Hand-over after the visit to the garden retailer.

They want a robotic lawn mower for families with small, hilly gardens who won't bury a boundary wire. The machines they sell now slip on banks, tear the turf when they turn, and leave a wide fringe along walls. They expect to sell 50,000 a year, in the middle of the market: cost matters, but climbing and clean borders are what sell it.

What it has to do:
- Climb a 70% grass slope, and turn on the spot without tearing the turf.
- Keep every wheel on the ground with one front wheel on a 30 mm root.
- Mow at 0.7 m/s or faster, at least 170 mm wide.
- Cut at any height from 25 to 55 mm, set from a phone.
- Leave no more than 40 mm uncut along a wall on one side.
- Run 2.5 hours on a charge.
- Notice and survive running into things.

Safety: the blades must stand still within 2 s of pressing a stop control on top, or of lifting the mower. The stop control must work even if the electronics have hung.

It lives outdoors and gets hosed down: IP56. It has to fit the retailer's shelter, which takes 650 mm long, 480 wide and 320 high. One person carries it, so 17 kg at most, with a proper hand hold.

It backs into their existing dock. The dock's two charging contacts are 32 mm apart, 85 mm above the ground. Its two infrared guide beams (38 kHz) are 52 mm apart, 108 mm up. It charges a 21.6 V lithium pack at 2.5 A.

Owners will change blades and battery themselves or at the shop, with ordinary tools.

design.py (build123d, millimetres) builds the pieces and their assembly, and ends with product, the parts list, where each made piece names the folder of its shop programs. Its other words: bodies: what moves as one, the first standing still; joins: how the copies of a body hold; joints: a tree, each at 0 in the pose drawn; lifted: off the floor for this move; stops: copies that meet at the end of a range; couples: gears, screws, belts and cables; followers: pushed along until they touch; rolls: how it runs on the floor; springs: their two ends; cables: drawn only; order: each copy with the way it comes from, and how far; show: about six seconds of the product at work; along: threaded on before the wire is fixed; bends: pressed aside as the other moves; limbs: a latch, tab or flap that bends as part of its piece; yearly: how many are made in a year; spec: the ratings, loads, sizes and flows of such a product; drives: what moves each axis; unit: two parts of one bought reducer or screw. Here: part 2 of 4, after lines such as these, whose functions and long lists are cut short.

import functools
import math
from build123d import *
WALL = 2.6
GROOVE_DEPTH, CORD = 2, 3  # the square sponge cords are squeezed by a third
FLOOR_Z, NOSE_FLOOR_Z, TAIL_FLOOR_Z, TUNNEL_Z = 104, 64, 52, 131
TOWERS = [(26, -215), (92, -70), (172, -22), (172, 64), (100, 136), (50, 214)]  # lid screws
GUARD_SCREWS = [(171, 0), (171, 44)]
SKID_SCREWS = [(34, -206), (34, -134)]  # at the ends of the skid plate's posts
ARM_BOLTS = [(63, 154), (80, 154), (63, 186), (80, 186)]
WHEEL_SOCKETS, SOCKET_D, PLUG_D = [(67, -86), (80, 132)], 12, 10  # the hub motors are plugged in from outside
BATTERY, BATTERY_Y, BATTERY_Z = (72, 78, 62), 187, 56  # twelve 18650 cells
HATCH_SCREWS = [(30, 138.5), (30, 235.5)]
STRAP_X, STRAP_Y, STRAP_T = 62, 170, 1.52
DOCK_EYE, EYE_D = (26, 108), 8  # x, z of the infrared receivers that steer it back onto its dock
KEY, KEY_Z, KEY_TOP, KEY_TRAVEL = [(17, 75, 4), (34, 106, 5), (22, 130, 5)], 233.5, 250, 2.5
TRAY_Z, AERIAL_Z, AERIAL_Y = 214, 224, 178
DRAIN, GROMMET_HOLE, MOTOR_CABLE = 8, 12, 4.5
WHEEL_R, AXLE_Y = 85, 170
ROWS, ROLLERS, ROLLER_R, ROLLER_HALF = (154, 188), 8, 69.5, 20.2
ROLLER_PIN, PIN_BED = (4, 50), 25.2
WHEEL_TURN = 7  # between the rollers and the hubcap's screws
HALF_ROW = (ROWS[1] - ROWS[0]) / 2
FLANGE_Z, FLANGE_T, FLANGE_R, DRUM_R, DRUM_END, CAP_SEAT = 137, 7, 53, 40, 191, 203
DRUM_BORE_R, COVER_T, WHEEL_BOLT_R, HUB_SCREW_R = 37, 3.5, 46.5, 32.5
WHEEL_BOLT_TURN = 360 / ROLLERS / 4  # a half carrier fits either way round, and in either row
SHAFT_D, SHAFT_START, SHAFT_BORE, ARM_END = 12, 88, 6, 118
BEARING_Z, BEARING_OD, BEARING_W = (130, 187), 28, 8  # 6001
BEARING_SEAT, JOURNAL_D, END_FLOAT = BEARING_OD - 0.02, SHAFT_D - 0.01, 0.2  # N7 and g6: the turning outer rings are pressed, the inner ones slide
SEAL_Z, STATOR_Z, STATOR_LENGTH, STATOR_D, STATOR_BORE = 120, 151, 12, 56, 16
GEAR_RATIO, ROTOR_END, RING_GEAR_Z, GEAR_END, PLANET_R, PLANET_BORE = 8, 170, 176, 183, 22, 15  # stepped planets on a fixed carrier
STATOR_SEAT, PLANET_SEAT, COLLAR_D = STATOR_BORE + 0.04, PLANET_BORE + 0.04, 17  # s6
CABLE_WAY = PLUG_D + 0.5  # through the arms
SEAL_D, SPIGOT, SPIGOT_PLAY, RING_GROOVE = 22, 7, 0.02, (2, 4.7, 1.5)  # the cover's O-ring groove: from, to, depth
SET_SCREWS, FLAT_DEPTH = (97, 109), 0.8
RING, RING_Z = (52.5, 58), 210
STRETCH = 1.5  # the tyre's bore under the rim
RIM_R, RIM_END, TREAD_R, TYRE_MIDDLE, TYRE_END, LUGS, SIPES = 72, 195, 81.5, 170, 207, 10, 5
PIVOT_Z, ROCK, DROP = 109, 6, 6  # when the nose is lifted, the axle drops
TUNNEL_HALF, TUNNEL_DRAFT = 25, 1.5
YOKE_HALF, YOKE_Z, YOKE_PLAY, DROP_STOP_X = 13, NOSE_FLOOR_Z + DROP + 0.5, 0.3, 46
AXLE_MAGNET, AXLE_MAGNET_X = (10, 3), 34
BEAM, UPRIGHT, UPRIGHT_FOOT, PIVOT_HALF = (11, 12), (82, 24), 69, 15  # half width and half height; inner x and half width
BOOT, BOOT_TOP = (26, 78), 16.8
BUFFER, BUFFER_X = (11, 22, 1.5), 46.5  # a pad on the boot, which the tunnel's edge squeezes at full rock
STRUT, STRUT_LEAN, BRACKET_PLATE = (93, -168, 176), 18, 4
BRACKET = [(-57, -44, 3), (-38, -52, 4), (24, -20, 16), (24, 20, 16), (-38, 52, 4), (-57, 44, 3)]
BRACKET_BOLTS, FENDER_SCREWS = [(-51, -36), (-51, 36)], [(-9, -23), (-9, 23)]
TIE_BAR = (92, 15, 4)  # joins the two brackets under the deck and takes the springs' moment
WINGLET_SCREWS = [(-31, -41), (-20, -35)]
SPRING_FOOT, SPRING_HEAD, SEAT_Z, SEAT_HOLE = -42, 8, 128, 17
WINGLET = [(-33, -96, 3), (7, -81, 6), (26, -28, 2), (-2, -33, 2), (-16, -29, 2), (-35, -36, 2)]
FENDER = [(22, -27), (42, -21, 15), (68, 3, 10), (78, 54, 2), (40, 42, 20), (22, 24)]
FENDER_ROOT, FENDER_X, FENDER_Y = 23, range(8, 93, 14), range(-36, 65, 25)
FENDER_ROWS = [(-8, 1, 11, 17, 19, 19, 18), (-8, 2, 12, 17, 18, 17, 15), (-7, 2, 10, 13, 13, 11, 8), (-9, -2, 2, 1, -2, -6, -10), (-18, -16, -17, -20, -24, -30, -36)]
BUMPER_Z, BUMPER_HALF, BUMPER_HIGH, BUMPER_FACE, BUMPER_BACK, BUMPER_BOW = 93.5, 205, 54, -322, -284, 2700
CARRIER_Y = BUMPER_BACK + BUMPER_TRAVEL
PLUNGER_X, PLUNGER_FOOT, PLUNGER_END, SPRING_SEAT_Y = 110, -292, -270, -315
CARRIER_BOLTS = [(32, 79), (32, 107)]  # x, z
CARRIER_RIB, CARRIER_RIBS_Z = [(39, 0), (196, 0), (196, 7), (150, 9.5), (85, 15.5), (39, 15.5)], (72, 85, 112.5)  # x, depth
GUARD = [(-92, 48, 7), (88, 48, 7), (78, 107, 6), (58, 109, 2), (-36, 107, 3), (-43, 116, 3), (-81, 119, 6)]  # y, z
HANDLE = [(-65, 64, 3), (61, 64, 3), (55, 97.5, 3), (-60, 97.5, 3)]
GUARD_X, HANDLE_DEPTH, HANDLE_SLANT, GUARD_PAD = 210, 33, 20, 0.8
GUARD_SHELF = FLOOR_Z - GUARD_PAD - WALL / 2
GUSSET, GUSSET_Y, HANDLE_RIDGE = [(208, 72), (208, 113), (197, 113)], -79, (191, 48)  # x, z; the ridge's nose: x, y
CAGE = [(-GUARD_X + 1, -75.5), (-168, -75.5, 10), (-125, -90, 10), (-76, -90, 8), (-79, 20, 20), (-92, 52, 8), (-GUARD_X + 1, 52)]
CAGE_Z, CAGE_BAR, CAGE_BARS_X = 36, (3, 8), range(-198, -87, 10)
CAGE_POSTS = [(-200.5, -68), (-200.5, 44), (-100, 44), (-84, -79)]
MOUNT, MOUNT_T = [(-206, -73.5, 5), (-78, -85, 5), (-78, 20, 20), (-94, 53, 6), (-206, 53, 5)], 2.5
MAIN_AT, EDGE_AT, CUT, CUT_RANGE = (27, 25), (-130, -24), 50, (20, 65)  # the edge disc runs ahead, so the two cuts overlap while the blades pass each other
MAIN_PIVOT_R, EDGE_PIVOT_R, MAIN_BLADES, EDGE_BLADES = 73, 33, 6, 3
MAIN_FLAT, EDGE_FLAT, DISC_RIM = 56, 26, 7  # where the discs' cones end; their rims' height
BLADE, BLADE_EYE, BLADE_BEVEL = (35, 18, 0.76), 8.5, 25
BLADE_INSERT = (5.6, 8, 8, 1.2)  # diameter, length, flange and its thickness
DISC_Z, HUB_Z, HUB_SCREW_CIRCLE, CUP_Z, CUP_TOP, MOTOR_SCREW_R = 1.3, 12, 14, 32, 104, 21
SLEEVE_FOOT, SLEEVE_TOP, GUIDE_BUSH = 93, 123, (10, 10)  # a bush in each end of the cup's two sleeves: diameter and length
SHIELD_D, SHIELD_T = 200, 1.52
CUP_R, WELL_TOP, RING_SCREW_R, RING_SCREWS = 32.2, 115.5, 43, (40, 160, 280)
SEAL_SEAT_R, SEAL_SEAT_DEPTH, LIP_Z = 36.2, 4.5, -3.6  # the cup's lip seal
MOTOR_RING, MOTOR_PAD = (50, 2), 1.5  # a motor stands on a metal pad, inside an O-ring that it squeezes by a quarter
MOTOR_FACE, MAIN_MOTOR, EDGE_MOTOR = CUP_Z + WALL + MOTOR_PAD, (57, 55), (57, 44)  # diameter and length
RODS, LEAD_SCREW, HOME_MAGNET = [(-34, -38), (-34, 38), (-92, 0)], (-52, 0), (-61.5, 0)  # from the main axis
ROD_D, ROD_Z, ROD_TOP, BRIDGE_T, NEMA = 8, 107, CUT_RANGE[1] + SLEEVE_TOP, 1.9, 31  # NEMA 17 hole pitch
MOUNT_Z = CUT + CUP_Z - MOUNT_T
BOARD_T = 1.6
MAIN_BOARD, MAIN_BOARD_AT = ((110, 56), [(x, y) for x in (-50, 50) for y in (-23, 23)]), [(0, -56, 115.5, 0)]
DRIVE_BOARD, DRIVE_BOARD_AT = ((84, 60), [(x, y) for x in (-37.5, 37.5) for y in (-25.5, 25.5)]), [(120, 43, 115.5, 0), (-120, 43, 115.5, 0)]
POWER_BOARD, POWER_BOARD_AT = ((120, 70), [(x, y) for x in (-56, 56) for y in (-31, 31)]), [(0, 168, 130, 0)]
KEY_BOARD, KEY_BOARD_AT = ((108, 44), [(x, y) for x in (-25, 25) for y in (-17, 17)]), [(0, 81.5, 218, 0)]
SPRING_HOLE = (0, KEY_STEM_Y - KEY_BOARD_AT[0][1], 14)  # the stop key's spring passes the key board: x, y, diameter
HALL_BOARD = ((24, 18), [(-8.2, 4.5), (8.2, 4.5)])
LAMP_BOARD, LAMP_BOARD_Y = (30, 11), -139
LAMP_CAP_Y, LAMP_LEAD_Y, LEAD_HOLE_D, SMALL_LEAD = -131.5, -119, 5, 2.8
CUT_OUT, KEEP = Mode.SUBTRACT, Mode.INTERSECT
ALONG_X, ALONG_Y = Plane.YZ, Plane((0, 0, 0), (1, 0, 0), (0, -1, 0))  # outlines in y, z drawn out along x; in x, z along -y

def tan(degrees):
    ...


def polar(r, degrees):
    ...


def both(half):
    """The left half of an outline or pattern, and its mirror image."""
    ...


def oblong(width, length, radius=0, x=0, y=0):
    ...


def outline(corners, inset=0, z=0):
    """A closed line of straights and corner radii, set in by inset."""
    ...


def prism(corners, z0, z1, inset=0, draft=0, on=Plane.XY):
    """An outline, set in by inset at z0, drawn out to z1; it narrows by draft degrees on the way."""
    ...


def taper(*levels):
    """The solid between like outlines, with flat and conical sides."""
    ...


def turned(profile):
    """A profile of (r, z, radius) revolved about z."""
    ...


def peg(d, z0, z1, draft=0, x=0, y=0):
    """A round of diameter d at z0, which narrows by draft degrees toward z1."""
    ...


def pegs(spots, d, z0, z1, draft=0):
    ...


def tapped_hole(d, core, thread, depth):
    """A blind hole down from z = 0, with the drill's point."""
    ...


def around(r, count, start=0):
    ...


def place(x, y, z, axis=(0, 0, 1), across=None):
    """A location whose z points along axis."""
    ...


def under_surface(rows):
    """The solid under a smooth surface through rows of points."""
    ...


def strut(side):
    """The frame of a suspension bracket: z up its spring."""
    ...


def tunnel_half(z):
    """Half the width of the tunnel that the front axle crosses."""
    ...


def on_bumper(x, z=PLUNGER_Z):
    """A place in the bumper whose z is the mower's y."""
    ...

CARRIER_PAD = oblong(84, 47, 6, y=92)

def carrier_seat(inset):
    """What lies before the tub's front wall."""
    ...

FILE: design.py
def make_bumper_carrier():
    plate, pad = oblong(2 * BUMPER_HALF + 2, BUMPER_HIGH - 1, 11, y=BUMPER_Z), CARRIER_PAD
    with BuildPart() as carrier:
        add(prism(plate, -CARRIER_Y, -CARRIER_Y - 7, 0, 1.5, on=ALONG_Y))
        add(prism(plate, -CARRIER_Y - 3, -CARRIER_Y - 8, 3, -1.5, on=ALONG_Y), mode=CUT_OUT)
        add([prism(oblong(2.2, 48, 0, x, BUMPER_Z), -CARRIER_Y - 2, -CARRIER_Y - 7, 0, 1.5, on=ALONG_Y) for x, in both([(x,) for x in (60, 85, 135, 160, 185)])])
        # Three long ribs, deepest at the pad, carry a bump at the end of an arm
        for side in (1, -1):
            plan = prism([(side * x, CARRIER_Y + deep) for x, deep in CARRIER_RIB], 60, 130)
            add([prism(oblong(170, 3, 0, side * 118, z), -CARRIER_Y - 2, -CARRIER_Y - 16, 0, 1, on=ALONG_Y) & plan for z in CARRIER_RIBS_Z])
        add(prism(pad, -CARRIER_Y - 1, 255, 0, 1.5, on=ALONG_Y) & carrier_seat(0))
        add(prism(pad, -CARRIER_Y + 1, 255, 2.8, 1.5, on=ALONG_Y) & carrier_seat(3), mode=CUT_OUT)
        add([on_bumper(x, z) * peg(4.6, -270, -258) for x, z in both(CARRIER_BOLTS)], mode=CUT_OUT)
        with Locations(*[on_bumper(x) for x in (PLUNGER_X, -PLUNGER_X)]):
            add(peg(17.6, CARRIER_Y + 1, PLUNGER_END, 1))
            add(prism(oblong(13.2, 12.4, 6.1), CARRIER_Y - 1, PLUNGER_END + 1, 0, -0.55), mode=CUT_OUT)  # oblong, for the two mouldings' pitch
    return carrier.part


def make_plunger():
    with BuildPart() as plunger:
        add(turned([(4.55, PLUNGER_FOOT), (5.85, PLUNGER_FOOT), (6.1, PLUNGER_END), (8.5, PLUNGER_END), (8.5, PLUNGER_END + 2.4), (4.5, PLUNGER_END + 2.4),
                    (4.3, PLUNGER_FOOT + 5.5), (2.3, PLUNGER_FOOT + 5.5), (2.3, PLUNGER_FOOT + 3), (4.55, PLUNGER_FOOT + 3)]))
    return plunger.part


def make_side_guard():
    shelf = GUARD_SHELF
    with BuildPart() as guard:
        add(prism(GUARD, GUARD_X - WALL, GUARD_X, on=ALONG_X))
        add(prism(oblong(110, 3.8, 0, 14, shelf), GUARD_X - 1, 164, 0, 0.55, on=ALONG_X))
        add(prism(GUSSET, -GUSSET_Y - 2, -GUSSET_Y + 2, on=ALONG_Y) & prism(oblong(2, 60, 0, GUSSET_Y, 92), GUARD_X, 190, 0, 1, on=ALONG_X))
        add([*pegs(GUARD_SCREWS, 4.6, 95, 110), *pegs(GUARD_SCREWS, 10, shelf + WALL / 2, 110), *pegs(GUARD_SCREWS, 10, shelf - WALL / 2, 95)], mode=CUT_OUT)
        add(prism(HANDLE, GUARD_X - WALL, GUARD_X + 1, -2.1, on=ALONG_X), mode=CUT_OUT)
    return guard.part


def make_edge_guard():
    (wide, high), front, rear = CAGE_BAR, CAGE_POSTS[0], CAGE_POSTS[1:3]
    floor = lambda corners, inset=0, draft=2: prism(corners, CAGE_Z, CAGE_Z + high, inset, draft)
    side = [(GUARD[0][0] - 1, CAGE_Z), (GUARD[1][0] + 1, CAGE_Z), *GUARD[2:]]
    with BuildPart() as guard:
        add(floor(CAGE) - floor(CAGE, wide, -2))
        add([floor(oblong(wide, 200, 0, x)) & floor(CAGE, 1) for x in CAGE_BARS_X])
        add(prism(side, -GUARD_X - 1, -GUARD_X + 5, on=ALONG_X) & prism(oblong(3.6, 200, 0, 1.8 - GUARD_X), CAGE_Z, 120, 0, 0.55))
        # Walls before and behind the blades keep fingers out, and brace the side
        add([prism(oblong(x1 - x0, wide, 0, (x0 + x1) / 2, y), CAGE_Z, MOUNT_Z - 0.5, 0, 0.6) for x0, x1, y in ((1 - GUARD_X, -177, front[1] - 6), (rear[0][0], rear[1][0], rear[0][1]))])
        add(pegs(CAGE_POSTS, 14.6, CAGE_Z, MOUNT_Z, 0.8))
        add(pegs(CAGE_POSTS, 9.8, CAGE_Z, MOUNT_Z - 3, 0.8) + pegs(CAGE_POSTS, 4.5, MOUNT_Z - 4, MOUNT_Z), mode=CUT_OUT)
    return guard.part


MOUNT_TOWERS, MOUNT_BOSS = [(-x, y) for x, y in GUARD_SCREWS], 10
MOUNT_ACCESS = [(-x, y) for x, y in TOWERS[1:3]]  # holes through which a driver reaches the lid's screws


def motor_pad_holes(z0, z1):
    """For a cutter motor's pilot and screws; they narrow from z0 to z1."""
    return [peg(22.6, z0, z1, 2), *pegs(around(MOTOR_SCREW_R, 4, 45), 5, z0, z1, 2.5)]


def make_edge_mount(cast=False):
    z, top, seat = MOUNT_Z, MOUNT_Z + MOUNT_T, FLOOR_Z - GUARD_PAD
    with BuildPart() as mount:  # carries the edge motor and its cage, and gives the motor's heat to the disc's wind
        add(prism(MOUNT, z, z + 8, 0, 2))
        add(prism(MOUNT, top, z + 9, 2.6, -4), mode=CUT_OUT)
        add(Pos(*EDGE_AT) * turned([(34, top - 1), (36.8, top - 1), (36.3, z + 8), (34.5, z + 8)]))
        for x, y in CAGE_POSTS[:2]:
            reach, turn = math.dist((x, y), EDGE_AT), math.degrees(math.atan2(y - EDGE_AT[1], x - EDGE_AT[0]))
            add(Pos(*EDGE_AT) * Rot(Z=turn) * prism(oblong(reach - 35.4, 2.8, 0, (reach + 35.4) / 2), top - 1, z + 8, 0, 4))
        add([*pegs(CAGE_POSTS, 9, z, z + MOUNT_BOSS, 3), *pegs(MOUNT_TOWERS, 15.6, z, seat, 2), peg(MOTOR_RING[0], z + 1, CUT + MOTOR_FACE, 0.6, *EDGE_AT)])
        add([*pegs(MOUNT_TOWERS, 11, z, seat - WALL, 2.5), *pegs(MOUNT_TOWERS, 4.9, seat - WALL, seat, 3), *[Pos(*EDGE_AT) * hole for hole in motor_pad_holes(z, CUT + MOTOR_FACE)],
             *pegs(MOUNT_ACCESS, 11, z, top, 4)], mode=CUT_OUT)
        if not cast:
            add(pegs(CAGE_POSTS, 4, z, z + MOUNT_BOSS), mode=CUT_OUT)
    return mount.part


def make_handle():
    floor, (nose, y) = [(y + HANDLE_SLANT * (y < 0), z, r) for y, z, r in HANDLE], HANDLE_RIDGE
    ridge = lambda t: prism([(170, y - 4.6), (nose - 2, y - 3, 2.6), (nose - 2, y + 3, 2.6), (170, y + 4.6)], 55, 105, -t)
    pocket = lambda t, x: ALONG_X * taper(outline(HANDLE, t - 2, x), outline(floor, t - 0.8, GUARD_X - HANDLE_DEPTH + t))
    with BuildPart() as handle:
        add([prism(HANDLE, GUARD_X, GUARD_X + 2, -5.5, on=ALONG_X), pocket(0, GUARD_X) - (ridge(0) & prism(HANDLE, 170, GUARD_X, 1.1, 0.7, on=ALONG_X))])
        add(pocket(2, GUARD_X + 2) - ridge(2), mode=CUT_OUT)
    return handle.part


def axle_profile(top):
    x, z = UPRIGHT[0], PIVOT_Z
    return both([(x, z - BEAM[1], 4), (x, UPRIGHT_FOOT, 8), (ARM_END, UPRIGHT_FOOT, 8), (ARM_END, top, 10), (x, top, 8 if top > SEAT_Z else 2), (x, z + BEAM[1], 3)])


def axle_half(way, top):
    """The axle's front or rear half, from its parting plane."""
    x = UPRIGHT[0]
    with BuildPart() as half:
        add(prism(axle_profile(top), 0, way * UPRIGHT[1], 0, 1.5, on=ALONG_Y))
        add(prism(oblong(2 * x - 1, 60, 0, y=PIVOT_Z), way * BEAM[0], way * 30, 0, -3, on=ALONG_Y), mode=CUT_OUT)
        pockets = [oblong(wide, 15, 3, u, PIVOT_Z) for wide, u in ((89, 0), (35, 64.5), (35, -64.5))] + [oblong(29, high, 2.5, u, z) for u in (99.5, -99.5) for high, z in ((top - 116, (top + 107) / 2), (12, 102.5))]
        add([prism(p, way * 1.5, way * 30, 0.6, -2, on=ALONG_Y) for p in pockets], mode=CUT_OUT)
        add(place(0, 0, PIVOT_Z, (0, -way, 0)) * peg(20, 0, PIVOT_HALF, 2))
        for side in (1, -1):
            shaft = place(0, 0, WHEEL_R, (side, 0, 0)) * peg(19, 70, 130)
            add(prism(oblong(27, 22, 4, side * 100, 83), way * 1.5, way * 30, 0.6, -2, on=ALONG_Y).cut(shaft, *pegs([(side * x, 0) for x in SET_SCREWS], 8, 70, WHEEL_R)), mode=CUT_OUT)
    return half.part


def shaft_seat(cast):
    """The bore for a hub motor's shaft, along z, with its floor and cable way."""
    way = CABLE_WAY / 2
    if cast:
        return turned([(0, 75), (way - 0.7, 75), (5.7, ARM_END + 1), (0, ARM_END + 1)])
    return turned([(0, 75), (way, 75), (way, SHAFT_START - 0.1), (6, SHAFT_START + 0.35), (6, ARM_END - 0.5), (7, ARM_END + 0.5), (0, ARM_END + 0.5)])


def seat_frame(side):
    return Pos(0, AXLE_Y, 0) * strut(side)


def make_front_axle(cast=False):
    with BuildPart() as axle:
        add([axle_half(1, 141), axle_half(-1, SEAT_Z)])
        add([place(0, 0, WHEEL_R, (side, 0, 0)) * shaft_seat(cast) for side in (1, -1)], mode=CUT_OUT)
        if cast:
            add([place(0, 0, PIVOT_Z, (0, way, 0)) * peg(10.4, 0, 16, -2) for way in (1, -1)], mode=CUT_OUT)
        else:
            add(place(0, 0, PIVOT_Z, (0, 1, 0)) * peg(12, -16, 16), mode=CUT_OUT)
            add(pegs(both([(x, 0) for x in SET_SCREWS]), 5, 60, WHEEL_R), mode=CUT_OUT)
            add([seat_frame(side) * peg(4, SPRING_FOOT, SPRING_FOOT - SEAT_HOLE) for side in (1, -1)], mode=CUT_OUT)
    return axle.part


def make_axle_boot():
    x0, x1 = BOOT
    top = BOOT_TOP
    with BuildPart() as boot:
        add(prism(oblong(28, top + 12, 3, y=(top - 12) / 2), x0, x1, on=ALONG_X))
        add([prism(oblong(33, top + 13, 4, y=(top - 11) / 2), x, x + 2.5, on=ALONG_X) for x in range(54, 76, 5)])
        add(prism(oblong(*BUFFER[:2], 2, BUFFER_X), top, top + BUFFER[2], 0, 10))
        add(prism([(-BEAM[0], -13), (BEAM[0], -13), (BEAM[0], BEAM[1] - 0.29), (0, BEAM[1]), (-BEAM[0], BEAM[1] - 0.29)], x0 - 1, x1 + 1, on=ALONG_X), mode=CUT_OUT)
        add(peg(AXLE_MAGNET[0], top - AXLE_MAGNET[1], top + 1, 0, AXLE_MAGNET_X), mode=CUT_OUT)  # for the magnet
    return boot.part


def make_spring_seat():
    z = SPRING_FOOT
    with BuildPart() as seat:
        add(turned([(2.2, z - 14), (4.3, z - 14), (4.5, z - 2.4), (9.8, z - 2.4), (10, z - 14), (11.8, z - 14), (12, z), (9.2, z), (6, z + 4), (5, z + 4), (4.8, z), (2.35, z)]))
        add(seat_frame(1).inverse() * prism([(0, SEAT_Z), (40, SEAT_Z - 40 * tan(1.5)), (40, 100), (0, 100)], 70, 120, on=ALONG_X), mode=CUT_OUT)
    return seat.part


def make_pivot_yoke(moulded=False):
    """It carries the axle's pin, and slides in the tunnel. The nose's weight holds it against the tunnel's roof."""
    z, half, web = YOKE_Z, lambda z: tunnel_half(z) - YOKE_PLAY, PIVOT_HALF + 1
    with BuildPart() as yoke:
        add(prism(both([(half(z), z), (half(TUNNEL_Z - 4), TUNNEL_Z - 4), (TUNNEL_HALF - 4, TUNNEL_Z)]), -YOKE_HALF, YOKE_HALF, on=ALONG_X))
        add(prism(oblong(2 * YOKE_HALF, 70), z, TUNNEL_Z, 0, 0.55), mode=KEEP)
        add([prism(oblong(2 * YOKE_HALF - 7, length, 0, y=y), z + 3, TUNNEL_Z, 0, -0.55) for length, y in ((2 * web - 0.2, 0), (12, web + 10.8), (12, -web - 10.8))], mode=CUT_OUT)
        add(prism(oblong(40, 2 * web - 0.2), z + 3, TUNNEL_Z, 0, -0.55) & prism(oblong(50, 50), PIVOT_Z - BEAM[1] - 5, TUNNEL_Z), mode=CUT_OUT)
        if not moulded:
            add(place(0, 0, PIVOT_Z, (0, 1, 0)) * peg(PIN_SEAT, -30, 30), mode=CUT_OUT)
    return yoke.part


PIVOT_PIN, PIN_SEAT = (10, 50), 9.93


def make_skid_plate():
    z, x, stop = NOSE_FLOOR_Z, DROP_STOP_X, PIVOT_Z - BEAM[1] - DROP
    with BuildPart() as plate:  # its two posts catch the axle when it drops, and its low side at full rock
        add(prism(both([(23, -203, 3), (33, -212, 3), (x + 3, -212, 5), (x + 3, -128, 5), (33, -128, 3), (23, -137, 3)]), z - 3, z))
        for side in (1, -1):
            add(prism(oblong(3, 44, 0, side * x, -AXLE_Y), z, stop, 0, 0.8) & prism([(-AXLE_Y - 22, z), (-AXLE_Y - 8, stop), (-AXLE_Y + 8, stop), (-AXLE_Y + 22, z)], -60, 60, on=ALONG_X))
            add([prism(oblong(100, 2.4, 0, y=way * 8 - AXLE_Y), z, stop, 0, 0.8) & prism([(side * 18, z), (side * x, z), (side * x, stop - 6)], 150, 190, on=ALONG_Y) for way in (1, -1)])
        add(pegs(both(SKID_SCREWS), 4.6, z - 4, z + 1), mode=CUT_OUT)
    return plate.part


def make_bracket(cast=False):
    t = BRACKET_PLATE
    with BuildPart() as grip:
        add(prism(oblong(14.4, 27, 4.5), 11.5, 26, 0, 6))
        fillet(grip.edges().group_by(Axis.Z)[-1], 2.5)
    with BuildPart() as bracket:
        add(prism(BRACKET, -t, 0, 0, 3))
        add(prism([(-45, -31, 3), (-12, -6, 2), (-12, 6, 2), (-45, 31, 3)], -t - 1, 1, 5, -5) - peg(44, -10, 10), mode=CUT_OUT)
        add(turned([(0, -18), (15.4, -18), (16, -t), (16.6, -t), (16.6, 0), (16, 10, 2), (10.5, 15, 4), (0, 15)]))
        add(grip.part)
        add(pegs(FENDER_SCREWS, 9, -t, -t - 4, 3))
        grip_r = AXLE_SPRING[0] / 2 - 0.04  # the pocket's end grips the spring's first coil until the lid is on
        add(turned([(0, -18), (13.5, -18), (12.6, SPRING_HEAD - 5), (grip_r, SPRING_HEAD - 2), (grip_r, SPRING_HEAD), (0, SPRING_HEAD)]), mode=CUT_OUT)
        add([peg(17.6, SPRING_HEAD - 1, 12, 8), prism(oblong(8.6, 14, 2), 11, 23.4, 0, 6)], mode=CUT_OUT)
        add(pegs(BRACKET_BOLTS, 4.6, -t, 0, -3), mode=CUT_OUT)
        if not cast:
            add(pegs(FENDER_SCREWS, 4, -10, 1) + pegs([(x, s * y) for x, y in WINGLET_SCREWS for s in (1, -1)], 3, -10, 1), mode=CUT_OUT)
    return bracket.part


TIE_HOLES = both([(STRUT[0] + BRACKET_BOLTS[0][0], 0)])


def make_tie_bar():
    with BuildPart() as bar:
        add(prism(oblong(*TIE_BAR[:2]), -TIE_BAR[2], 0))
        add(pegs(TIE_HOLES, 4, -TIE_BAR[2], 0), mode=CUT_OUT)
    return bar.part


def make_winglet():
    with BuildPart() as winglet:
        add(prism(WINGLET, -1.3, 1.3))
        field = [(-28, -90, 1), (3, -78, 3), (18, -36, 1), (-29, -52, 1)]
        add([prism(field, way * 0.8, way * 2, 0, -20) for way in (1, -1)], mode=CUT_OUT)
        add(pegs(WINGLET_SCREWS, 3.4, -2, 2), mode=CUT_OUT)
    return winglet.part


def fender_form(drop):
    return under_surface([[(x, y, z - drop) for x, z in zip(FENDER_X, row)] for y, row in zip(FENDER_Y, FENDER_ROWS)])


def make_left_fender():
    frame = [(-36, -53, 2), (FENDER_ROOT, -27), (FENDER_ROOT, 24), (-6, 33, 5), (-17, 27, 4), (-14, 17, 2), (6, 18.5, 10), (18, 7, 10), (18, -7, 10), (6, -18.5, 10), (-14, -17, 3), (-18, -30, 4), (-36, -42, 2)]
    with BuildPart() as fender:
        add(fender_form(0) - fender_form(2.2))
        add(prism(FENDER, -40, 30), mode=KEEP)
        add(prism(oblong(24, 80, 0, 12), -10, 0), mode=CUT_OUT)
        add(prism(frame, 0, 2))
        add(prism([(-33, -51.5), (FENDER_ROOT - 1, -27.2), (FENDER_ROOT - 2.2, -24.6), (-34.2, -48.9)], 1, 5.5, 0, 4))  # the rail along its front edge
        add(pegs(FENDER_SCREWS, 10, 1, 4, 5))
        add(pegs(FENDER_SCREWS, 4.5, -1, 5), mode=CUT_OUT)
    return fender.part


def make_right_fender():
    with BuildPart() as fender:
        add(make_left_fender())
        mirror(about=Plane.YZ, mode=Mode.REPLACE)
    return fender.part


def make_stub_arm(cast=False):
    top, set_screws = FLOOR_Z, [(x, 0) for x in SET_SCREWS]
    with BuildPart() as arm:
        add(prism([(-11.3, top), (-10.2, 74.8, 9.5), (10.2, 74.8, 9.5), (11.3, top)], 76, 125, on=ALONG_X) & prism(oblong(ARM_END - 82, 40, 0, (ARM_END + 82) / 2), top, 60, -0.5, 1))
        add([prism([(56, -23, 6), (88, -23, 6), (104, -10), (104, 10), (88, 23, 6), (56, 23, 6)], top, top - 5, 0, 3), *pegs(set_screws, 10, 70, 79, -3)])
        add(prism(oblong(28, 15, 3, 100), top + 1, top - 10, 0, 4), mode=CUT_OUT)
        add(pegs([(x, y - AXLE_Y) for x, y in ARM_BOLTS], 5.5, top - 5, top, -3), mode=CUT_OUT)
        add(place(0, 0, WHEEL_R, (1, 0, 0)) * shaft_seat(cast), mode=CUT_OUT)
        add(pegs(set_screws, 3.4, 70, 77, 3) if cast else pegs(set_screws, 5, 60, WHEEL_R), mode=CUT_OUT)
    return arm.part


SHAFT_END, SHOULDERS = BEARING_Z[1] + BEARING_W, (BEARING_Z[0] + BEARING_W, BEARING_Z[1] - END_FLOAT)
LEAD_HOLE_Z, BORE_END, FLAT = STATOR_Z - 9, STATOR_Z - 5, (SET_SCREWS[0] - 3, SET_SCREWS[1] + 3)
SEAT_END = ROTOR_END - 3
POST_THREAD, POST_HOLE, ROD_THREAD, ROD_HOLE = 9, 11.5, 10, 13  # depths


def make_motor_shaft():
    r, journal, collar, seat = SHAFT_D / 2, JOURNAL_D / 2, COLLAR_D / 2, STATOR_SEAT / 2
    with BuildPart() as shaft:
        add(turned([(0, SHAFT_START), (r - 0.6, SHAFT_START), (r - 0.015, SHAFT_START + 1), (r - 0.015, BEARING_Z[0] - 1), (journal, BEARING_Z[0] - 0.5), (journal, SHOULDERS[0]),
                    (collar, SHOULDERS[0]), (collar, STATOR_Z), (seat, STATOR_Z), (seat, SEAT_END), (PLANET_SEAT / 2, SEAT_END + 1), (PLANET_SEAT / 2, SHOULDERS[1] - 0.5), (PLANET_SEAT / 2 - 0.5, SHOULDERS[1]),
                    (journal, SHOULDERS[1]), (journal, SHAFT_END - 0.5), (r - 0.5, SHAFT_END), (0, SHAFT_END)]))
        add(turned([(0, SHAFT_START), (SHAFT_BORE / 2 + 0.6, SHAFT_START), (SHAFT_BORE / 2, SHAFT_START + 1.04), (SHAFT_BORE / 2, BORE_END), (0, BORE_END + 1.1)]), mode=CUT_OUT)
        add(prism(oblong(20, 4, 0, y=-r - 2 + FLAT_DEPTH), *FLAT), mode=CUT_OUT)
        add(place(0, 0, LEAD_HOLE_Z, (0, -1, 0)) * peg(LEAD_HOLE_D, 0, 10), mode=CUT_OUT)  # the leads' way from the stator
    return shaft.part

def make_motor_drum(cast=False):
    z0, stock, seat, posts = FLANGE_Z - FLANGE_T, 0.5 * cast, BEARING_Z[1], around(HUB_SCREW_R, 6, WHEEL_TURN)
    with BuildPart() as drum:
        if cast:
            add(turned([(DRUM_BORE_R - 0.4, z0 - stock), (FLANGE_R + 0.6, z0 - stock), (FLANGE_R + 0.4, FLANGE_Z + stock), (DRUM_R + 1.3, FLANGE_Z + stock, 1), (DRUM_R + 0.4, DRUM_END), (17.3, DRUM_END, 1), (17, seat + 12), (0, seat + 12),
                        (0, seat + 9), (11, seat + 9), (11.1, seat + 7.6), (13.2, seat + 7.6), (13.6, seat), (17, seat), (17.2, seat + 1), (DRUM_BORE_R - 1.8, seat + 1, 1)]))
        else:
            add(turned([(DRUM_BORE_R + 0.6, z0), (FLANGE_R, z0), (FLANGE_R, FLANGE_Z), (DRUM_R, FLANGE_Z), (DRUM_R, DRUM_END - 1), (DRUM_R - 1, DRUM_END), (17.3, DRUM_END, 1), (17, seat + 12), (0, seat + 12),
                        (0, seat + 9), (11, seat + 9), (11.08, seat + 8), (BEARING_SEAT / 2, seat + 8), (BEARING_SEAT / 2, seat + 0.5), (BEARING_SEAT / 2 + 0.5, seat), (17, seat), (17.2, seat + 1), (DRUM_BORE_R - 1.8, seat + 1, 1),
                        (DRUM_BORE_R - 1.68, GEAR_END), (DRUM_BORE_R, GEAR_END), (DRUM_BORE_R, z0 + 0.6)]))
        add(pegs(posts, 8.6, DRUM_END - 1, CAP_SEAT, 2))
        if not cast:
            add([Pos(x, y, CAP_SEAT) * tapped_hole(4, 3.3, POST_THREAD, POST_HOLE) for x, y in posts], mode=CUT_OUT)
            add(pegs(around(WHEEL_BOLT_R, 4, WHEEL_BOLT_TURN), 4, z0, FLANGE_Z) + pegs(around(WHEEL_BOLT_R, 4, WHEEL_BOLT_TURN + 45), 3, z0, FLANGE_Z), mode=CUT_OUT)
    return drum.part


def make_motor_cover(cast=False):
    z1, seat, r, (low, high, deep) = FLANGE_Z - FLANGE_T, BEARING_Z[0], DRUM_BORE_R - SPIGOT_PLAY, RING_GROOVE
    z0, end, top = z1 - COVER_T, seat + BEARING_W, z1 + SPIGOT
    outside, inside = [(14.6, SEAL_Z), (15, z0, 1), (FLANGE_R - 0.2, z0)], [(32.6, top), (32.2, z1, 1), (18, z1, 1), (17.4, end)]
    with BuildPart() as cover:
        if cast:
            add(turned([(10.2, SEAL_Z), *outside, (FLANGE_R, z1 + 0.4), (DRUM_BORE_R + 0.7, z1 + 0.4, 0.8), (DRUM_BORE_R + 0.4, top), *inside, (13.6, end), (13.2, seat + 0.4), (10.7, seat + 0.4)]))
        else:
            add(turned([(SEAL_D / 2, SEAL_Z), *outside, (FLANGE_R - 0.02, z1), (r, z1), (r, z1 + low), (DRUM_BORE_R - deep, z1 + low), (DRUM_BORE_R - deep, z1 + high), (r, z1 + high), (r, top - 0.6), (r - 0.6, top),
                        *inside, (BEARING_SEAT / 2 + 0.5, end), (BEARING_SEAT / 2, end - 0.5), (BEARING_SEAT / 2, seat), (SEAL_D / 2, seat)]))
        add(pegs(around(WHEEL_BOLT_R, 4, WHEEL_BOLT_TURN + 45), 3.4, z0, z1 + 1, -3), mode=CUT_OUT)
    return cover.part


def make_half_carrier():
    step = 360 / ROLLERS
    holes = around(WHEEL_BOLT_R, 4, WHEEL_BOLT_TURN) + around(WHEEL_BOLT_R, 4, -WHEEL_BOLT_TURN)
    with BuildPart() as post:
        add(prism(both([(3.1, 51.5), (2.1, 59.5), (11.2, 82)]), 0, 16, 0, 0.7))
        add(prism([(51, 0), (80.5, 0), (80, 5.5, 4), (74, 7.3, 8), (51, 15)], -15, 15, on=ALONG_X), mode=KEEP)
        add([prism(oblong(4.4, 9, 1, y=72.5), 0, 4, 0, 3), prism(oblong(3.2, 8, 1, y=66), 0, 6.8, 0, 3)], mode=CUT_OUT)
    with BuildPart() as carrier:
        add(turned([(DRUM_R + 0.15, 0), (FLANGE_R, 0), (FLANGE_R - 0.2, HALF_ROW), (50.8, HALF_ROW), (50.5, 2.5), (42.6, 2.5), (42.4, 12), (DRUM_R + 0.3, 12)]))
        add([Rot(Z=step * (k + 0.5)) * post.part for k in range(ROLLERS)])
        add([Rot(Z=step * k / 2) * prism(oblong(9.6, 2, 0, 46.5), 2, 12, 0, 1) for k in range(2 * ROLLERS)])
        add([Rot(Z=step * k) * place(ROLLER_R, 0, 0, (0, 1, 0)) * peg(ROLLER_PIN[0], -PIN_BED, PIN_BED) for k in range(ROLLERS)], mode=CUT_OUT)
        add([Rot(Z=90 * k - WHEEL_BOLT_TURN) * prism(oblong(10.4, 7.6, 1, 46.9), 2, 13.5, 0, 0.6) for k in range(4)])  # bosses between the rows lead the bolts' force into the hoop
        add(pegs(holes, 4.5, -1, HALF_ROW + 1, -0.55), mode=CUT_OUT)
    return carrier.part


def make_roller_core():
    end = ROLLER_HALF + 0.4
    with BuildPart() as core:
        add(turned([(2.15, 0), (2.35, -end), (5.5, -end), (5.8, -1.2), (9, -1.2), (9, 1.2), (5.8, 1.2), (5.5, end), (2.35, end)]))
    return core.part


def roller_r(z):
    return math.sqrt(WHEEL_R ** 2 - z * z) - ROLLER_R


def make_roller():
    with BuildPart() as roller:
        with BuildSketch(Plane.XZ):
            with BuildLine():
                ThreePointArc((roller_r(ROLLER_HALF), -ROLLER_HALF), (roller_r(0), 0), (roller_r(ROLLER_HALF), ROLLER_HALF))
                Polyline((roller_r(ROLLER_HALF), ROLLER_HALF), (0, ROLLER_HALF), (0, -ROLLER_HALF), (roller_r(ROLLER_HALF), -ROLLER_HALF))
            make_face()
        revolve(axis=Axis.Z)
        fillet(roller.edges().filter_by(GeomType.CIRCLE).filter_by(lambda e: e.is_closed), 1.5)
        bars = prism(oblong(1.6, 40), -20, 20).fuse(prism(oblong(40, 1.6), -20, 20)) & turned([(0, -18), (roller_r(18) - 0.5, -18), (roller_r(0) + 0.2, 0, 80), (roller_r(18) - 0.5, 18), (0, 18)])
        grooves = [turned([(roller_r(z) - 1.5, z - 0.8), (17, z - 1.2), (17, z + 1.2), (roller_r(z) - 1.5, z + 0.8)]) for z in (-13.5, -8.1, -2.7, 2.7, 8.1, 13.5)]
        add([groove - bars for groove in grooves], mode=CUT_OUT)
        add([make_roller_core(), peg(8, -30, 30)], mode=CUT_OUT)
    return roller.part


def make_hubcap():
    z, seat = RING_Z, CAP_SEAT + 2.5
    with BuildPart() as cap:
        add(turned([(0, z + 0.5), (25, z + 0.5, 6), (40.5, z - 5.6), (42.5, z - 5.6), (RING[0] - 0.7, z + 1.5), (RING[0] - 0.05, z + 1.5), (RING[0] - 0.05, z), (RING[1] + 0.05, z), (RING[1] + 0.05, z + 1), (59.4, z + 1), (59.5, TYRE_END),
                    (50, TYRE_END), (43.2, z - 7.9), (40, z - 7.9), (24.6, z - 1.9, 4), (0, z - 1.9)]))
        dome = turned([(0, CAP_SEAT), (40, CAP_SEAT), (40, z - 6.5), (25, z - 0.8), (0, z - 0.8)])
        add([boss & dome for boss in pegs(around(HUB_SCREW_R, 6), 12.4, CAP_SEAT, z, -2)])
        add(pegs(around(HUB_SCREW_R, 6), 8.6, seat, z + 2, -4) + pegs(around(HUB_SCREW_R, 6), 4.5, CAP_SEAT - 1, z), mode=CUT_OUT)
        add([Rot(Z=a) * prism(oblong(4.3, 11, 0.8, 47.3), z - 10, z + 2, 0, -1) for a in (79, 101, 259, 281)], mode=CUT_OUT)
    return cap.part


def make_trim_ring():
    with BuildPart() as ring:
        add(turned([(RING[0], RING_Z), (RING[1], RING_Z), (RING[1], RING_Z + 2, 0.6), (RING[0], RING_Z + 2, 0.6)]))
    return ring.part


def make_rim():
    end = RIM_END
    with BuildPart() as rim:
        add(turned([(DRUM_R + 0.15, FLANGE_Z), (RIM_R, FLANGE_Z), (RIM_R - 0.7, end), (RIM_R - 2.7, end), (RIM_R - 3.4, FLANGE_Z + 3, 1), (42.8, FLANGE_Z + 3), (42.5, FLANGE_Z + 28), (DRUM_R + 0.45, FLANGE_Z + 28)]))
        rib = prism([(42, FLANGE_Z + 1), (RIM_R - 2, FLANGE_Z + 1), (RIM_R - 2, end), (56, end), (42, FLANGE_Z + 26)], -3, 3, on=ALONG_Y) & prism(oblong(200, 2.8), FLANGE_Z, end + 1, 0, 0.55)
        add([Rot(Z=WHEEL_BOLT_TURN + 22.5 + 45 * k) * rib for k in range(8)])
        add(pegs(around(WHEEL_BOLT_R, 4, WHEEL_BOLT_TURN), 4.5, FLANGE_Z - 1, FLANGE_Z + 4), mode=CUT_OUT)
    return rim.part


def tread(r):
    """The tyre's section, r high in the middle."""
    return [(57, FLANGE_Z), (r - 1.5, FLANGE_Z, 7), (r, TYRE_MIDDLE, 150), (r - 1, 195, 14), (r - 12, TYRE_END - 1.5, 10), (60, TYRE_END), (57, TYRE_END)]


def make_tyre():
    step, mid = 360 / LUGS, TYRE_MIDDLE
    skin = prism(oblong(40, 2.2, 0, 90), FLANGE_Z - 1, TYRE_END + 1) - turned(tread(TREAD_R - 2.2))
    with BuildPart() as tyre:
        add(turned(tread(TREAD_R)))
        # Lugs and sipes, staggered on the two halves
        for turn, (a, b), (c, d) in ((0, (mid, TYRE_END - 3), (mid + 6, TYRE_END - 3.5)), (step / 2, (FLANGE_Z + 1, mid), (FLANGE_Z - 1, mid - 6))):
            lug = prism([(70, -9), (87, -3.5), (87, 3.5), (70, 9)], a, b) & turned(tread(WHEEL_R + 0.2))
            sipe = skin & prism(oblong(200, 200), c, d)
            add([Rot(Z=turn + step * (k + 0.5)) * lug for k in range(LUGS)])
            add([Rot(Z=turn + step * k + 4.4 * (j - SIPES // 2)) * sipe for k in range(LUGS) for j in range(SIPES)], mode=CUT_OUT)
        add(turned([(0, FLANGE_Z), (RIM_R - STRETCH, FLANGE_Z), (RIM_R - STRETCH - 0.7, RIM_END), (RIM_R - 3, RIM_END), (60, TYRE_END - 5), (0, TYRE_END - 5)]), mode=CUT_OUT)
    return tyre.part


def make_motor_cup(cast=False):
    top = CUP_TOP
    with BuildPart() as cup:  # its wall and the shield under it give the main motor's heat to the air
        add(peg(2 * CUP_R, CUP_Z, top + 1, -0.6))
        add(prism([(36, -20, 20), (36, 20, 20), (8, 38, 20), (-40, 50, 8), (-67.5, 18, 8), (-67.5, -18, 8), (-40, -50, 8), (8, -38, 20)], top, top + 3, 0, 3))
        add([*pegs(RODS[:2], 15.4, top, SLEEVE_TOP, 1.2), *pegs(RODS[:2], 15.4, top, SLEEVE_FOOT, 2), peg(8.4, top, top - 1.8, 4, *HOME_MAGNET)])
        add([prism(oblong(26, 2.8, 0, -48, y), top + 1, top + 11, 0, 3) for y in (-14, 14)] + [prism(oblong(2.8, 66, 0, -35.5), top + 1, top + 11, 0, 3)])
        add(peg(2 * CUP_R - 6, CUP_Z + WALL, top + 4, -1.15), mode=CUT_OUT)
        add(peg(MOTOR_RING[0], CUP_Z + 1, MOTOR_FACE, 3))
        add(motor_pad_holes(MOTOR_FACE, CUP_Z), mode=CUT_OUT)
        add(pegs(RODS[:2], 7.8, top, SLEEVE_TOP, -2) + pegs(RODS[:2], 7.8, top, SLEEVE_FOOT, -3) if cast else pegs(RODS[:2], GUIDE_BUSH[0], SLEEVE_FOOT, SLEEVE_TOP), mode=CUT_OUT)
        # The nut's flange shuts the magnet in
        add([peg(10.4, top, top + 3, -3, *LEAD_SCREW), *pegs([(LEAD_SCREW[0], y) for y in (8, -8)], 3.4, top, top + 3, -3), peg(6.1, top - 0.2, top + 3, -3, *HOME_MAGNET)], mode=CUT_OUT)
    return cup.part


def make_cup_seal():
    """A U of two light lips: the inner one wipes the cup, the outer one lies in the tub's seat."""
    inner, outer, foot = CUP_R - 0.2, SEAL_SEAT_R + 0.4, 0.1 - SEAL_SEAT_DEPTH
    with BuildPart() as seal:
        add(turned([(inner + 1.4, -0.1), (outer - 0.7, -0.1), (outer, LIP_Z), (outer - 0.8, foot), (outer - 1.6, -1.5), (inner + 2, -1.5), (inner + 0.8, LIP_Z - 0.4), (inner, LIP_Z)]))
    return seal.part


def make_seal_ring():
    screws = [polar(RING_SCREW_R, a) for a in RING_SCREWS]
    with BuildPart() as ring:
        add([peg(78, 0, 2.5), *[Rot(Z=a) * prism(oblong(14, 9, 4, RING_SCREW_R - 2.5), 0, 2.5) for a in RING_SCREWS]])
        add([peg(67, -1, 3), *pegs(screws, 3.3, -1, 3)], mode=CUT_OUT)
    return ring.part


def make_guide_rod():
    length = ROD_TOP - ROD_Z
    with BuildPart() as rod:
        add(turned([(0, 0), (ROD_D / 2 - 0.5, 0), (ROD_D / 2, 0.5), (ROD_D / 2, length), (0, length)]))
        add([end * tapped_hole(4, 3.3, ROD_THREAD, ROD_HOLE) for end in (Pos(Z=length), Rot(X=180))], mode=CUT_OUT)
    return rod.part


BRIDGE = [(-26, -46, 4), (-26, -30, 4), (-31, -20, 6), (-31, 20, 6), (-26, 30, 4), (-26, 46, 4), (-42, 46, 6), (-100, 18, 6), (-100, -18, 6), (-42, -46, 6)]
STEPPER_SCREWS = [(LEAD_SCREW[0] + x * NEMA / 2, LEAD_SCREW[1] + y * NEMA / 2) for x in (1, -1) for y in (1, -1)]
BRIDGE_HOLES = [*[(x, y, 4.3) for x, y in RODS], *[(x, y, 3.4) for x, y in STEPPER_SCREWS], (*LEAD_SCREW, 22.2)]
STRAP, STRAP_HOLES = oblong(2 * STRAP_X + 12, 16, 3), both([(STRAP_X, 0, 3.4)])
BLADE_OUTLINE, BLADE_HOLE, BLADE_LAND = oblong(*BLADE[:2], 1, BLADE[0] / 2 - BLADE_EYE), 7.1, 0.1


def make_lift_bridge():
    with BuildPart() as bridge:
        add(prism(BRIDGE, 0, BRIDGE_T))
        add([peg(d, 0, BRIDGE_T, 0, x, y) for x, y, d in BRIDGE_HOLES], mode=CUT_OUT)
    return bridge.part


SHIELD_HOLES = [(0, 0, 24), *[(x, y, 4.5) for x, y in around(MOTOR_SCREW_R, 4, 45)]]


def make_disc_shield():
    with BuildPart() as shield:
        add(peg(SHIELD_D, 0, SHIELD_T))
        add([peg(d, 0, SHIELD_T, 0, x, y) for x, y, d in SHIELD_HOLES], mode=CUT_OUT)
    return shield.part


HUB_END, HUB_TOP, HUB_FLANGE, HUB_SET_Z, HUB_FLOOR = 8, 27, (19, 7), 23, 11  # flange: radius, thickness
PILOT_D, BOSS_D, SPINDLE_D = 14, 20, 8


def make_disc_hub():
    r, top = HUB_FLANGE[0], HUB_Z + HUB_FLANGE[1]
    with BuildPart() as hub:
        add(turned([(2.25, HUB_END), (PILOT_D / 2 - 0.5, HUB_END), (PILOT_D / 2, HUB_END + 0.5), (PILOT_D / 2, HUB_Z), (r, HUB_Z), (r, top), (BOSS_D / 2, top), (BOSS_D / 2, HUB_TOP),
                    (SPINDLE_D / 2 + 0.5, HUB_TOP), (SPINDLE_D / 2, HUB_TOP - 0.5), (SPINDLE_D / 2, HUB_FLOOR), (2.25, HUB_FLOOR)]))
        add([*pegs(around(HUB_SCREW_CIRCLE, 3, 60), 4, HUB_Z - 1, top + 1), place(0, 0, HUB_SET_Z, (1, 0, 0)) * peg(4, 0, BOSS_D)], mode=CUT_OUT)
    return hub.part


def disc(pivot_r, count, flat_from):
    rim, z, pivots, (d, length, flange, thick) = pivot_r + 11, DISC_Z, around(pivot_r, count), BLADE_INSERT
    with BuildPart() as disc:
        add(turned([(PILOT_D / 2 + 0.15, HUB_Z - 3), (19.5, HUB_Z - 3, 2), (flat_from, z, 4), (rim, z, 2), (rim + 0.3, z + DISC_RIM), (rim - 2.2, z + DISC_RIM), (rim - 2.5, z + 3, 0.8), (flat_from + 0.8, z + 3, 2), (20.5, HUB_Z, 4), (PILOT_D / 2 + 0.15, HUB_Z)]))
        add(pegs(pivots, 11.4, z + 1, z + length + 3, 1.5))
        add([*pegs(pivots, d + 0.08, z, z + length + 1, 0.55), *pegs(pivots, flange + 0.2, z, z + thick), *pegs(around(HUB_SCREW_CIRCLE, 3, 60), 4.5, 5, HUB_Z + 1)], mode=CUT_OUT)
    return disc.part


def make_main_disc():
    return disc(MAIN_PIVOT_R, MAIN_BLADES, MAIN_FLAT)


def make_edge_disc():
    return disc(EDGE_PIVOT_R, EDGE_BLADES, EDGE_FLAT)


def make_blade():
    half, t = BLADE[1] / 2, BLADE[2]
    with BuildPart() as blade:
        add(prism(BLADE_OUTLINE, 0, t))
        add([prism([(s * half, BLADE_LAND), (s * half, BLADE_LAND + t), (s * (half - t / tan(BLADE_BEVEL)), BLADE_LAND + t)], -10, 30, on=ALONG_X) for s in (1, -1)], mode=CUT_OUT)
        add(peg(BLADE_HOLE, -1, 1), mode=CUT_OUT)
    return blade.part


BLADE_SCREW = [(0, 2.4), (4.7, 2.4, 1.3), (4.7, 0), (3.4, 0), (3.4, -1.5), (2, -1.5), (2, -8), (0, -8)]
BLADE_SOCKET, BLADE_THREAD, CONTACT_THREAD = (3, 2), -2.2, -1.2  # across flats and depth; where the threads end
RAIN_STUD = [(0, 1.2), (1.75, 1.2, 0.6), (1.75, 0), (1.04, 0), (1.04, -4.5), (0.8, -5), (0, -5)]
CONTACT = [(0, 2.5), (5.5, 2.5, 1), (5.5, 0), (2.5, 0), (2.5, -11), (0, -11)]


def make_blade_screw():
    with BuildPart() as screw:
        add(turned(BLADE_SCREW))
        add(prism(around(BLADE_SOCKET[0] / math.sqrt(3), 6), BLADE_SCREW[0][1] - BLADE_SOCKET[1], 3), mode=CUT_OUT)
    return screw.part


def hatch_band(inset):
    return oblong(BATTERY[0] + 7 - 2 * inset, BATTERY[1] + 7 - 2 * inset, 8 - inset, y=BATTERY_Y)


def make_hatch():
    z = TAIL_FLOOR_Z
    with BuildPart() as hatch:
        add(prism(oblong(92, 110, 8, y=BATTERY_Y), z, z - 3.6, 0, 3))
        add(prism(hatch_band(-1.6), z - GROOVE_DEPTH, z + 1) - prism(hatch_band(1.6), z - 3, z + 2), mode=CUT_OUT)
        add([prism(oblong(64, 2, 0, y=BATTERY_Y + y), z - 1, BATTERY_Z, 0, 2) for y in (-30, -10, 10, 30)])
        add([prism(oblong(2, 72, 0, x, BATTERY_Y), z - 1, BATTERY_Z, 0, 2) for x in (31, -31)])
        add(pegs(both(HATCH_SCREWS), 4.5, z - 4, z + 1), mode=CUT_OUT)
    return hatch.part


def make_hatch_seal():
    z = TAIL_FLOOR_Z - GROOVE_DEPTH
    with BuildPart() as seal:
        add(prism(hatch_band(-CORD / 2), z, z + CORD))
        add(prism(hatch_band(CORD / 2), z - 1, z + 4), mode=CUT_OUT)
    return seal.part


def make_battery_strap():
    with BuildPart() as strap:
        add(prism(STRAP, 0, STRAP_T))
        add([peg(d, 0, STRAP_T, 0, x, y) for x, y, d in STRAP_HOLES], mode=CUT_OUT)
    return strap.part


def make_charging_contact():
    with BuildPart() as contact:
        add(turned(CONTACT))
    return contact.part


def coil(outer, wire, length):
    """A coil spring as it is fitted."""
    with BuildPart() as spring:
        add(peg(outer, 0, length))
        add(peg(outer - 2 * wire, 0, length), mode=CUT_OUT)
    return spring.part


AXLE_SPRING = (22, 1.4, SPRING_HEAD - SPRING_FOOT)  # outside, wire, fitted length
BUMPER_SPRING = (17, 1, CARRIER_Y - SPRING_SEAT_Y)
KEY_SPRING = (11, 0.8, KEY_TOP - 2 - TRAY_Z)


def make_axle_spring():
    return coil(*AXLE_SPRING)


def make_bumper_spring():
    return coil(*BUMPER_SPRING)


def make_key_spring():
    return coil(*KEY_SPRING)


def board(size, holes, more=()):
    with BuildPart() as bare:
        add(prism(oblong(*size, 2), 0, BOARD_T))
        for x, y, d in [*[(x, y, 3.2) for x, y in holes], *more]:
            add(peg(d, 0, BOARD_T, 0, x, y), mode=CUT_OUT)
    return bare.part


def finned(width, base, high, count):
    """The section of a heat sink with fins 1.5 thick."""
    fins = [(width - 1.5) * (0.5 - k / (count - 1)) for k in range(count)]
    return [(-width / 2, 0), (width / 2, 0), *[corner for x in fins for corner in ((x + 0.75, base), (x + 0.75, high), (x - 0.75, high), (x - 0.75, base))][1:-1]]


SINK_SIZE = 30
SINK = finned(SINK_SIZE, 3, 16, 7)


def make_heat_spreader():
    with BuildPart() as sink:
        add(prism(SINK, -SINK_SIZE / 2, SINK_SIZE / 2, on=ALONG_Y))
    return sink.part


def make_main_board():
    return board(*MAIN_BOARD)


def make_drive_board():
    return board(*DRIVE_BOARD)


def make_power_board():
    return board(*POWER_BOARD)


def make_key_board():
    return board(*KEY_BOARD, [SPRING_HOLE])


def make_hall_board():
    return board(*HALL_BOARD)


def make_lamp_board():
    return board(LAMP_BOARD, [])


@functools.cache
def screw(name):
    """A standard screw by its name: the head stands on z = 0, the shank points down."""
    kind, size = name.split()
    d, length = map(float, size.lstrip("M").split("x"))
    with BuildPart() as made:
        if kind == "TAPPING":
            add(turned([(0, -length), (0.1 * d, -length), (d / 2, 0.8 * d - length), (d / 2, 0), (0.95 * d, 0), (0.95 * d, 0.83 * d, 0.4 * d), (0, 0.83 * d)]))
            add([Rot(Z=a) * prism(oblong(0.9 * d, 0.2 * d), 0.4 * d, d) for a in (0, 90)], mode=CUT_OUT)
        else:
            tip = [(0, -length), (0.38 * d, -length), (d / 2, 0.12 * d - length), (d / 2, 0)]
            head = {"ISO7380": [(0.95 * d, 0), (0.95 * d, 0.15 * d), (0.72 * d, 0.42 * d), (0.4 * d, 0.55 * d), (0, 0.55 * d)], "ISO4026": [(0, 0)],
                    "ISO4762": [(0.75 * d + 0.5, 0), (0.75 * d + 0.5, d, 0.1 * d), (0, d)]}[kind]
            top, key = head[-1][1], {"ISO7380": {3: 2, 4: 2.5}, "ISO4026": {4: 2, 5: 2.5}, "ISO4762": {3: 2.5, 4: 3, 5: 4}}[kind][d]
            add(turned(tip + head))
            add(prism(around(key / math.sqrt(3), 6), top - 0.4 * d, top), mode=CUT_OUT)
    return made.part


def ring(outer, inner, z0, z1):
    with BuildPart() as made:
        add(peg(outer, z0, z1))
        add(peg(inner, z0, z1), mode=CUT_OUT)
    return made.part


def race(outer, inner, z0, z1):
    """A ring with broken edges."""
    return turned([(inner / 2, z0, 0.5), (outer / 2, z0, 0.5), (outer / 2, z1, 0.5), (inner / 2, z1, 0.5)])


def nut(d, flats, high, collar=0):
    with BuildPart() as made:
        add(prism(around(flats / math.sqrt(3), 6), 0, high))
        add(peg(flats - 0.4, 0, high + collar))
        add(peg(d, 0, high + collar), mode=CUT_OUT)
    return made.part


def dowel(d, length):
    return turned([(0, 0), (0.4 * d, 0), (d / 2, 0.1 * d), (d / 2, length - 0.1 * d), (0.4 * d, length), (0, length)])


def o_ring(bore, cord):
    return Solid.make_torus((bore + cord) / 2, cord / 2)


def grommet(bore):
    r = GROMMET_HOLE / 2
    return turned([(bore / 2, 2, 0.4), (r + 2, 2, 0.8), (r + 2, 0), (r, 0), (r, -WALL), (r + 1, -WALL), (r - 0.4, -WALL - 2), (bore / 2, -WALL - 2, 0.4)])


def washer(outer, bore, thick):
    return ring(outer, bore, 0, thick)


def make_shaft_seal():
    return turned([(10.65, 0), (11, 0.7), (11, 6.3), (10.65, 7), (9.8, 7), (9.6, 2), (8.1, 2), (8.5, 6.2), (7.6, 6.6), (6, 5), (7.45, 2), (7.55, 0)])


def make_pivot_bush():
    return turned([(5.03, 1), (9, 1), (9, 0), (6, 0), (6, -8.2), (5.5, -9), (5.03, -9)])


def make_cable_bush():
    r = CABLE_WAY / 2 + 0.11
    return turned([(MOTOR_CABLE / 2, 80), (r + 1.6, 80, 0.5), (r + 1.6, 81.5), (r, 81.5), (r, 86), (r - 0.8, 87), (MOTOR_CABLE / 2, 87)])


PLUG_NOSE, PLUG_GRIP, SOCKET_BODY = 8, 12, 10  # lengths


def make_wheel_socket():
    """Its flange, with the seal under it, stands on z = 0."""
    r, end = SOCKET_D / 2, -PLUG_NOSE - 0.6
    return turned([(0, SOCKET_BODY), (5, SOCKET_BODY, 1), (5, 2.5), (8, 2.5), (8, 0), (r, 0), (r, end), (4.5, end), (4, end + 0.5), (4, end + PLUG_NOSE), (0, end + PLUG_NOSE)])


def make_wheel_plug():
    r = PLUG_D / 2
    return turned([(0, PLUG_NOSE - 0.5), (4, PLUG_NOSE - 0.5, 0.5), (4, 0), (r, 0), (r, 3 - PLUG_GRIP), (r - 1.8, -PLUG_GRIP), (0, -PLUG_GRIP)])


def make_disabling_key():
    """A plug with a collar to pull it by."""
    return turned([(0, PLUG_NOSE - 0.5), (4, PLUG_NOSE - 0.5, 0.5), (4, 0), (5.5, 0), (5.5, -7), (8, -9), (8, -13, 1), (0, -13)])


def make_dock_eye():
    """It looks along z; its flange lies in the wall's plane."""
    r = EYE_D / 2
    return turned([(0, -12), (r, -12, 0.5), (r, 0.1), (r + 1.5, 0.1), (r + 1.5, 1.4), (r - 1, 1.4), (r - 1, 3.4, 1.9), (0, 3.4)])


def make_blade_insert():
    """The screw's shoulder bears on its flange; the mouth is bored clear of the thread's run-out."""
    d, length, flange, thick = BLADE_INSERT
    return turned([(2.15, 0), (flange / 2, 0), (flange / 2, thick), (d / 2, thick), (d / 2, length), (2, length), (2, thick), (2.15, thick)])


def make_lead_bush():
    return turned([(SMALL_LEAD / 2, 2.5), (2.2, 2.5), (2.57, 3), (2.57, COLLAR_D / 2), (SMALL_LEAD / 2, COLLAR_D / 2)])


STACK_END, AIR_R = STATOR_Z + STATOR_LENGTH, STATOR_D / 2


def make_stator():
    with BuildPart() as stator:
        add([peg(STATOR_D, STATOR_Z, STACK_END), peg(21, STACK_END, ROTOR_END - 2)])
        add([Rot(Z=20 * k) * prism(oblong(4, 2, 0, AIR_R - 1), STATOR_Z, STACK_END) for k in range(18)], mode=CUT_OUT)
        add(peg(STATOR_BORE, 100, 200), mode=CUT_OUT)
    return stator.part


def make_windings():
    """The coils' heads at both ends of the stack."""
    ends = ((STATOR_Z, -1), (STACK_END, 1))
    with BuildPart() as windings:
        add([turned([(16, z), (AIR_R - 3, z), (AIR_R - 3, z + way * 4.5, 2), (16, z + way * 4.5, 2)]) for z, way in ends])
        add([Rot(Z=20 * k) * prism(oblong(1.6, 1.6, 0, AIR_R - 2.2), STATOR_Z - 1, STACK_END + 1) for k in range(0, 18, 3)])
        add([Rot(Z=20 * k) * prism(oblong(2.4, 1.6, 0, AIR_R - 3), z, z + way) for k in range(0, 18, 3) for z, way in ends])
    return windings.part


def make_hall_ring():
    with BuildPart() as hall:
        add(ring(STATOR_D - 1, 36, STATOR_Z - 6.1, STATOR_Z - 4.5))
        add([Rot(Z=a) * prism(oblong(1.5, 4, 0, AIR_R - 1.6), STATOR_Z - 4.5, STATOR_Z - 0.5) for a in (10, 50, 90)])
    return hall.part


def make_rotor():
    """A bell of magnets with the sun wheel; it turns on the stator's hub."""
    bore, floor = STATOR_BORE / 2 + 0.2, ROTOR_END - 1.6
    with BuildPart() as rotor:
        add(turned([(AIR_R + 0.5, STATOR_Z - 1), (AIR_R + 5.3, STATOR_Z - 1), (AIR_R + 5.3, ROTOR_END), (PLANET_R - 11.7, ROTOR_END), (PLANET_R - 11.7, RING_GEAR_Z - 0.5), (bore, RING_GEAR_Z - 0.5),
                    (bore, floor), (10.55, floor), (10.55, STACK_END + 0.2), (14, STACK_END + 0.2), (14, floor), (AIR_R + 3, floor), (AIR_R + 3, STACK_END), (AIR_R + 0.5, STACK_END)]))
        add([Rot(Z=18 * k) * prism(oblong(4.4, 1.2, 0, AIR_R + 0.5), STATOR_Z - 1, STACK_END) for k in range(20)], mode=CUT_OUT)
    return rotor.part


def make_planet_carrier():
    planets, end = around(PLANET_R, 3), SHOULDERS[1] - 0.3
    with BuildPart() as carrier:
        add([peg(52, GEAR_END + 0.6, end), peg(22, RING_GEAR_Z, end), *pegs(planets, 8, ROTOR_END + 1, end), *pegs(planets, 23, ROTOR_END + 0.8, RING_GEAR_Z - 0.8)])
        add(peg(PLANET_BORE, 100, 200), mode=CUT_OUT)
    return carrier.part


def make_ring_gear():
    r, z = DRUM_BORE_R - 0.03, ROTOR_END - 4
    return turned([(r - 2, z), (r, z), (r, GEAR_END, 0.5), (PLANET_R + 4.2, GEAR_END), (PLANET_R + 4.2, RING_GEAR_Z), (r - 2, RING_GEAR_Z)])


def cutter_motor(d, length):
    with BuildPart() as case:
        add(turned([(4.1, MOTOR_FACE - 2), (11, MOTOR_FACE - 2), (11, MOTOR_FACE), (d / 2, MOTOR_FACE, 0.5), (d / 2, MOTOR_FACE + length, 3), (0, MOTOR_FACE + length), (0, MOTOR_FACE + 40), (4.1, MOTOR_FACE + 40)]))
        add(pegs(around(MOTOR_SCREW_R, 4, 45), 4, MOTOR_FACE, MOTOR_FACE + 9), mode=CUT_OUT)
    return case.part


def make_cutter_shaft():
    with BuildPart() as shaft:
        add(turned([(2, 11), (3.5, 11), (3.99, 11.5), (3.99, MOTOR_FACE + 39.8), (0, MOTOR_FACE + 39.8), (0, 20), (2, 20)]))
        add(prism(oblong(2, 8, 0, 4.5), 10, 28), mode=CUT_OUT)
    return shaft.part


STEPPER_Z, NUT_Z, LEAD_LENGTH = ROD_TOP + BRIDGE_T, CUP_TOP + 3, 80


def make_stepper():
    with BuildPart() as stepper:
        add(prism(oblong(42.3, 42.3, 5), 0, 23))
        add(peg(22, -2, 0))
        add([peg(8.2, -2, 7), *pegs(oblong(NEMA, NEMA), 3, 0, 4.5)], mode=CUT_OUT)
    return stepper.part
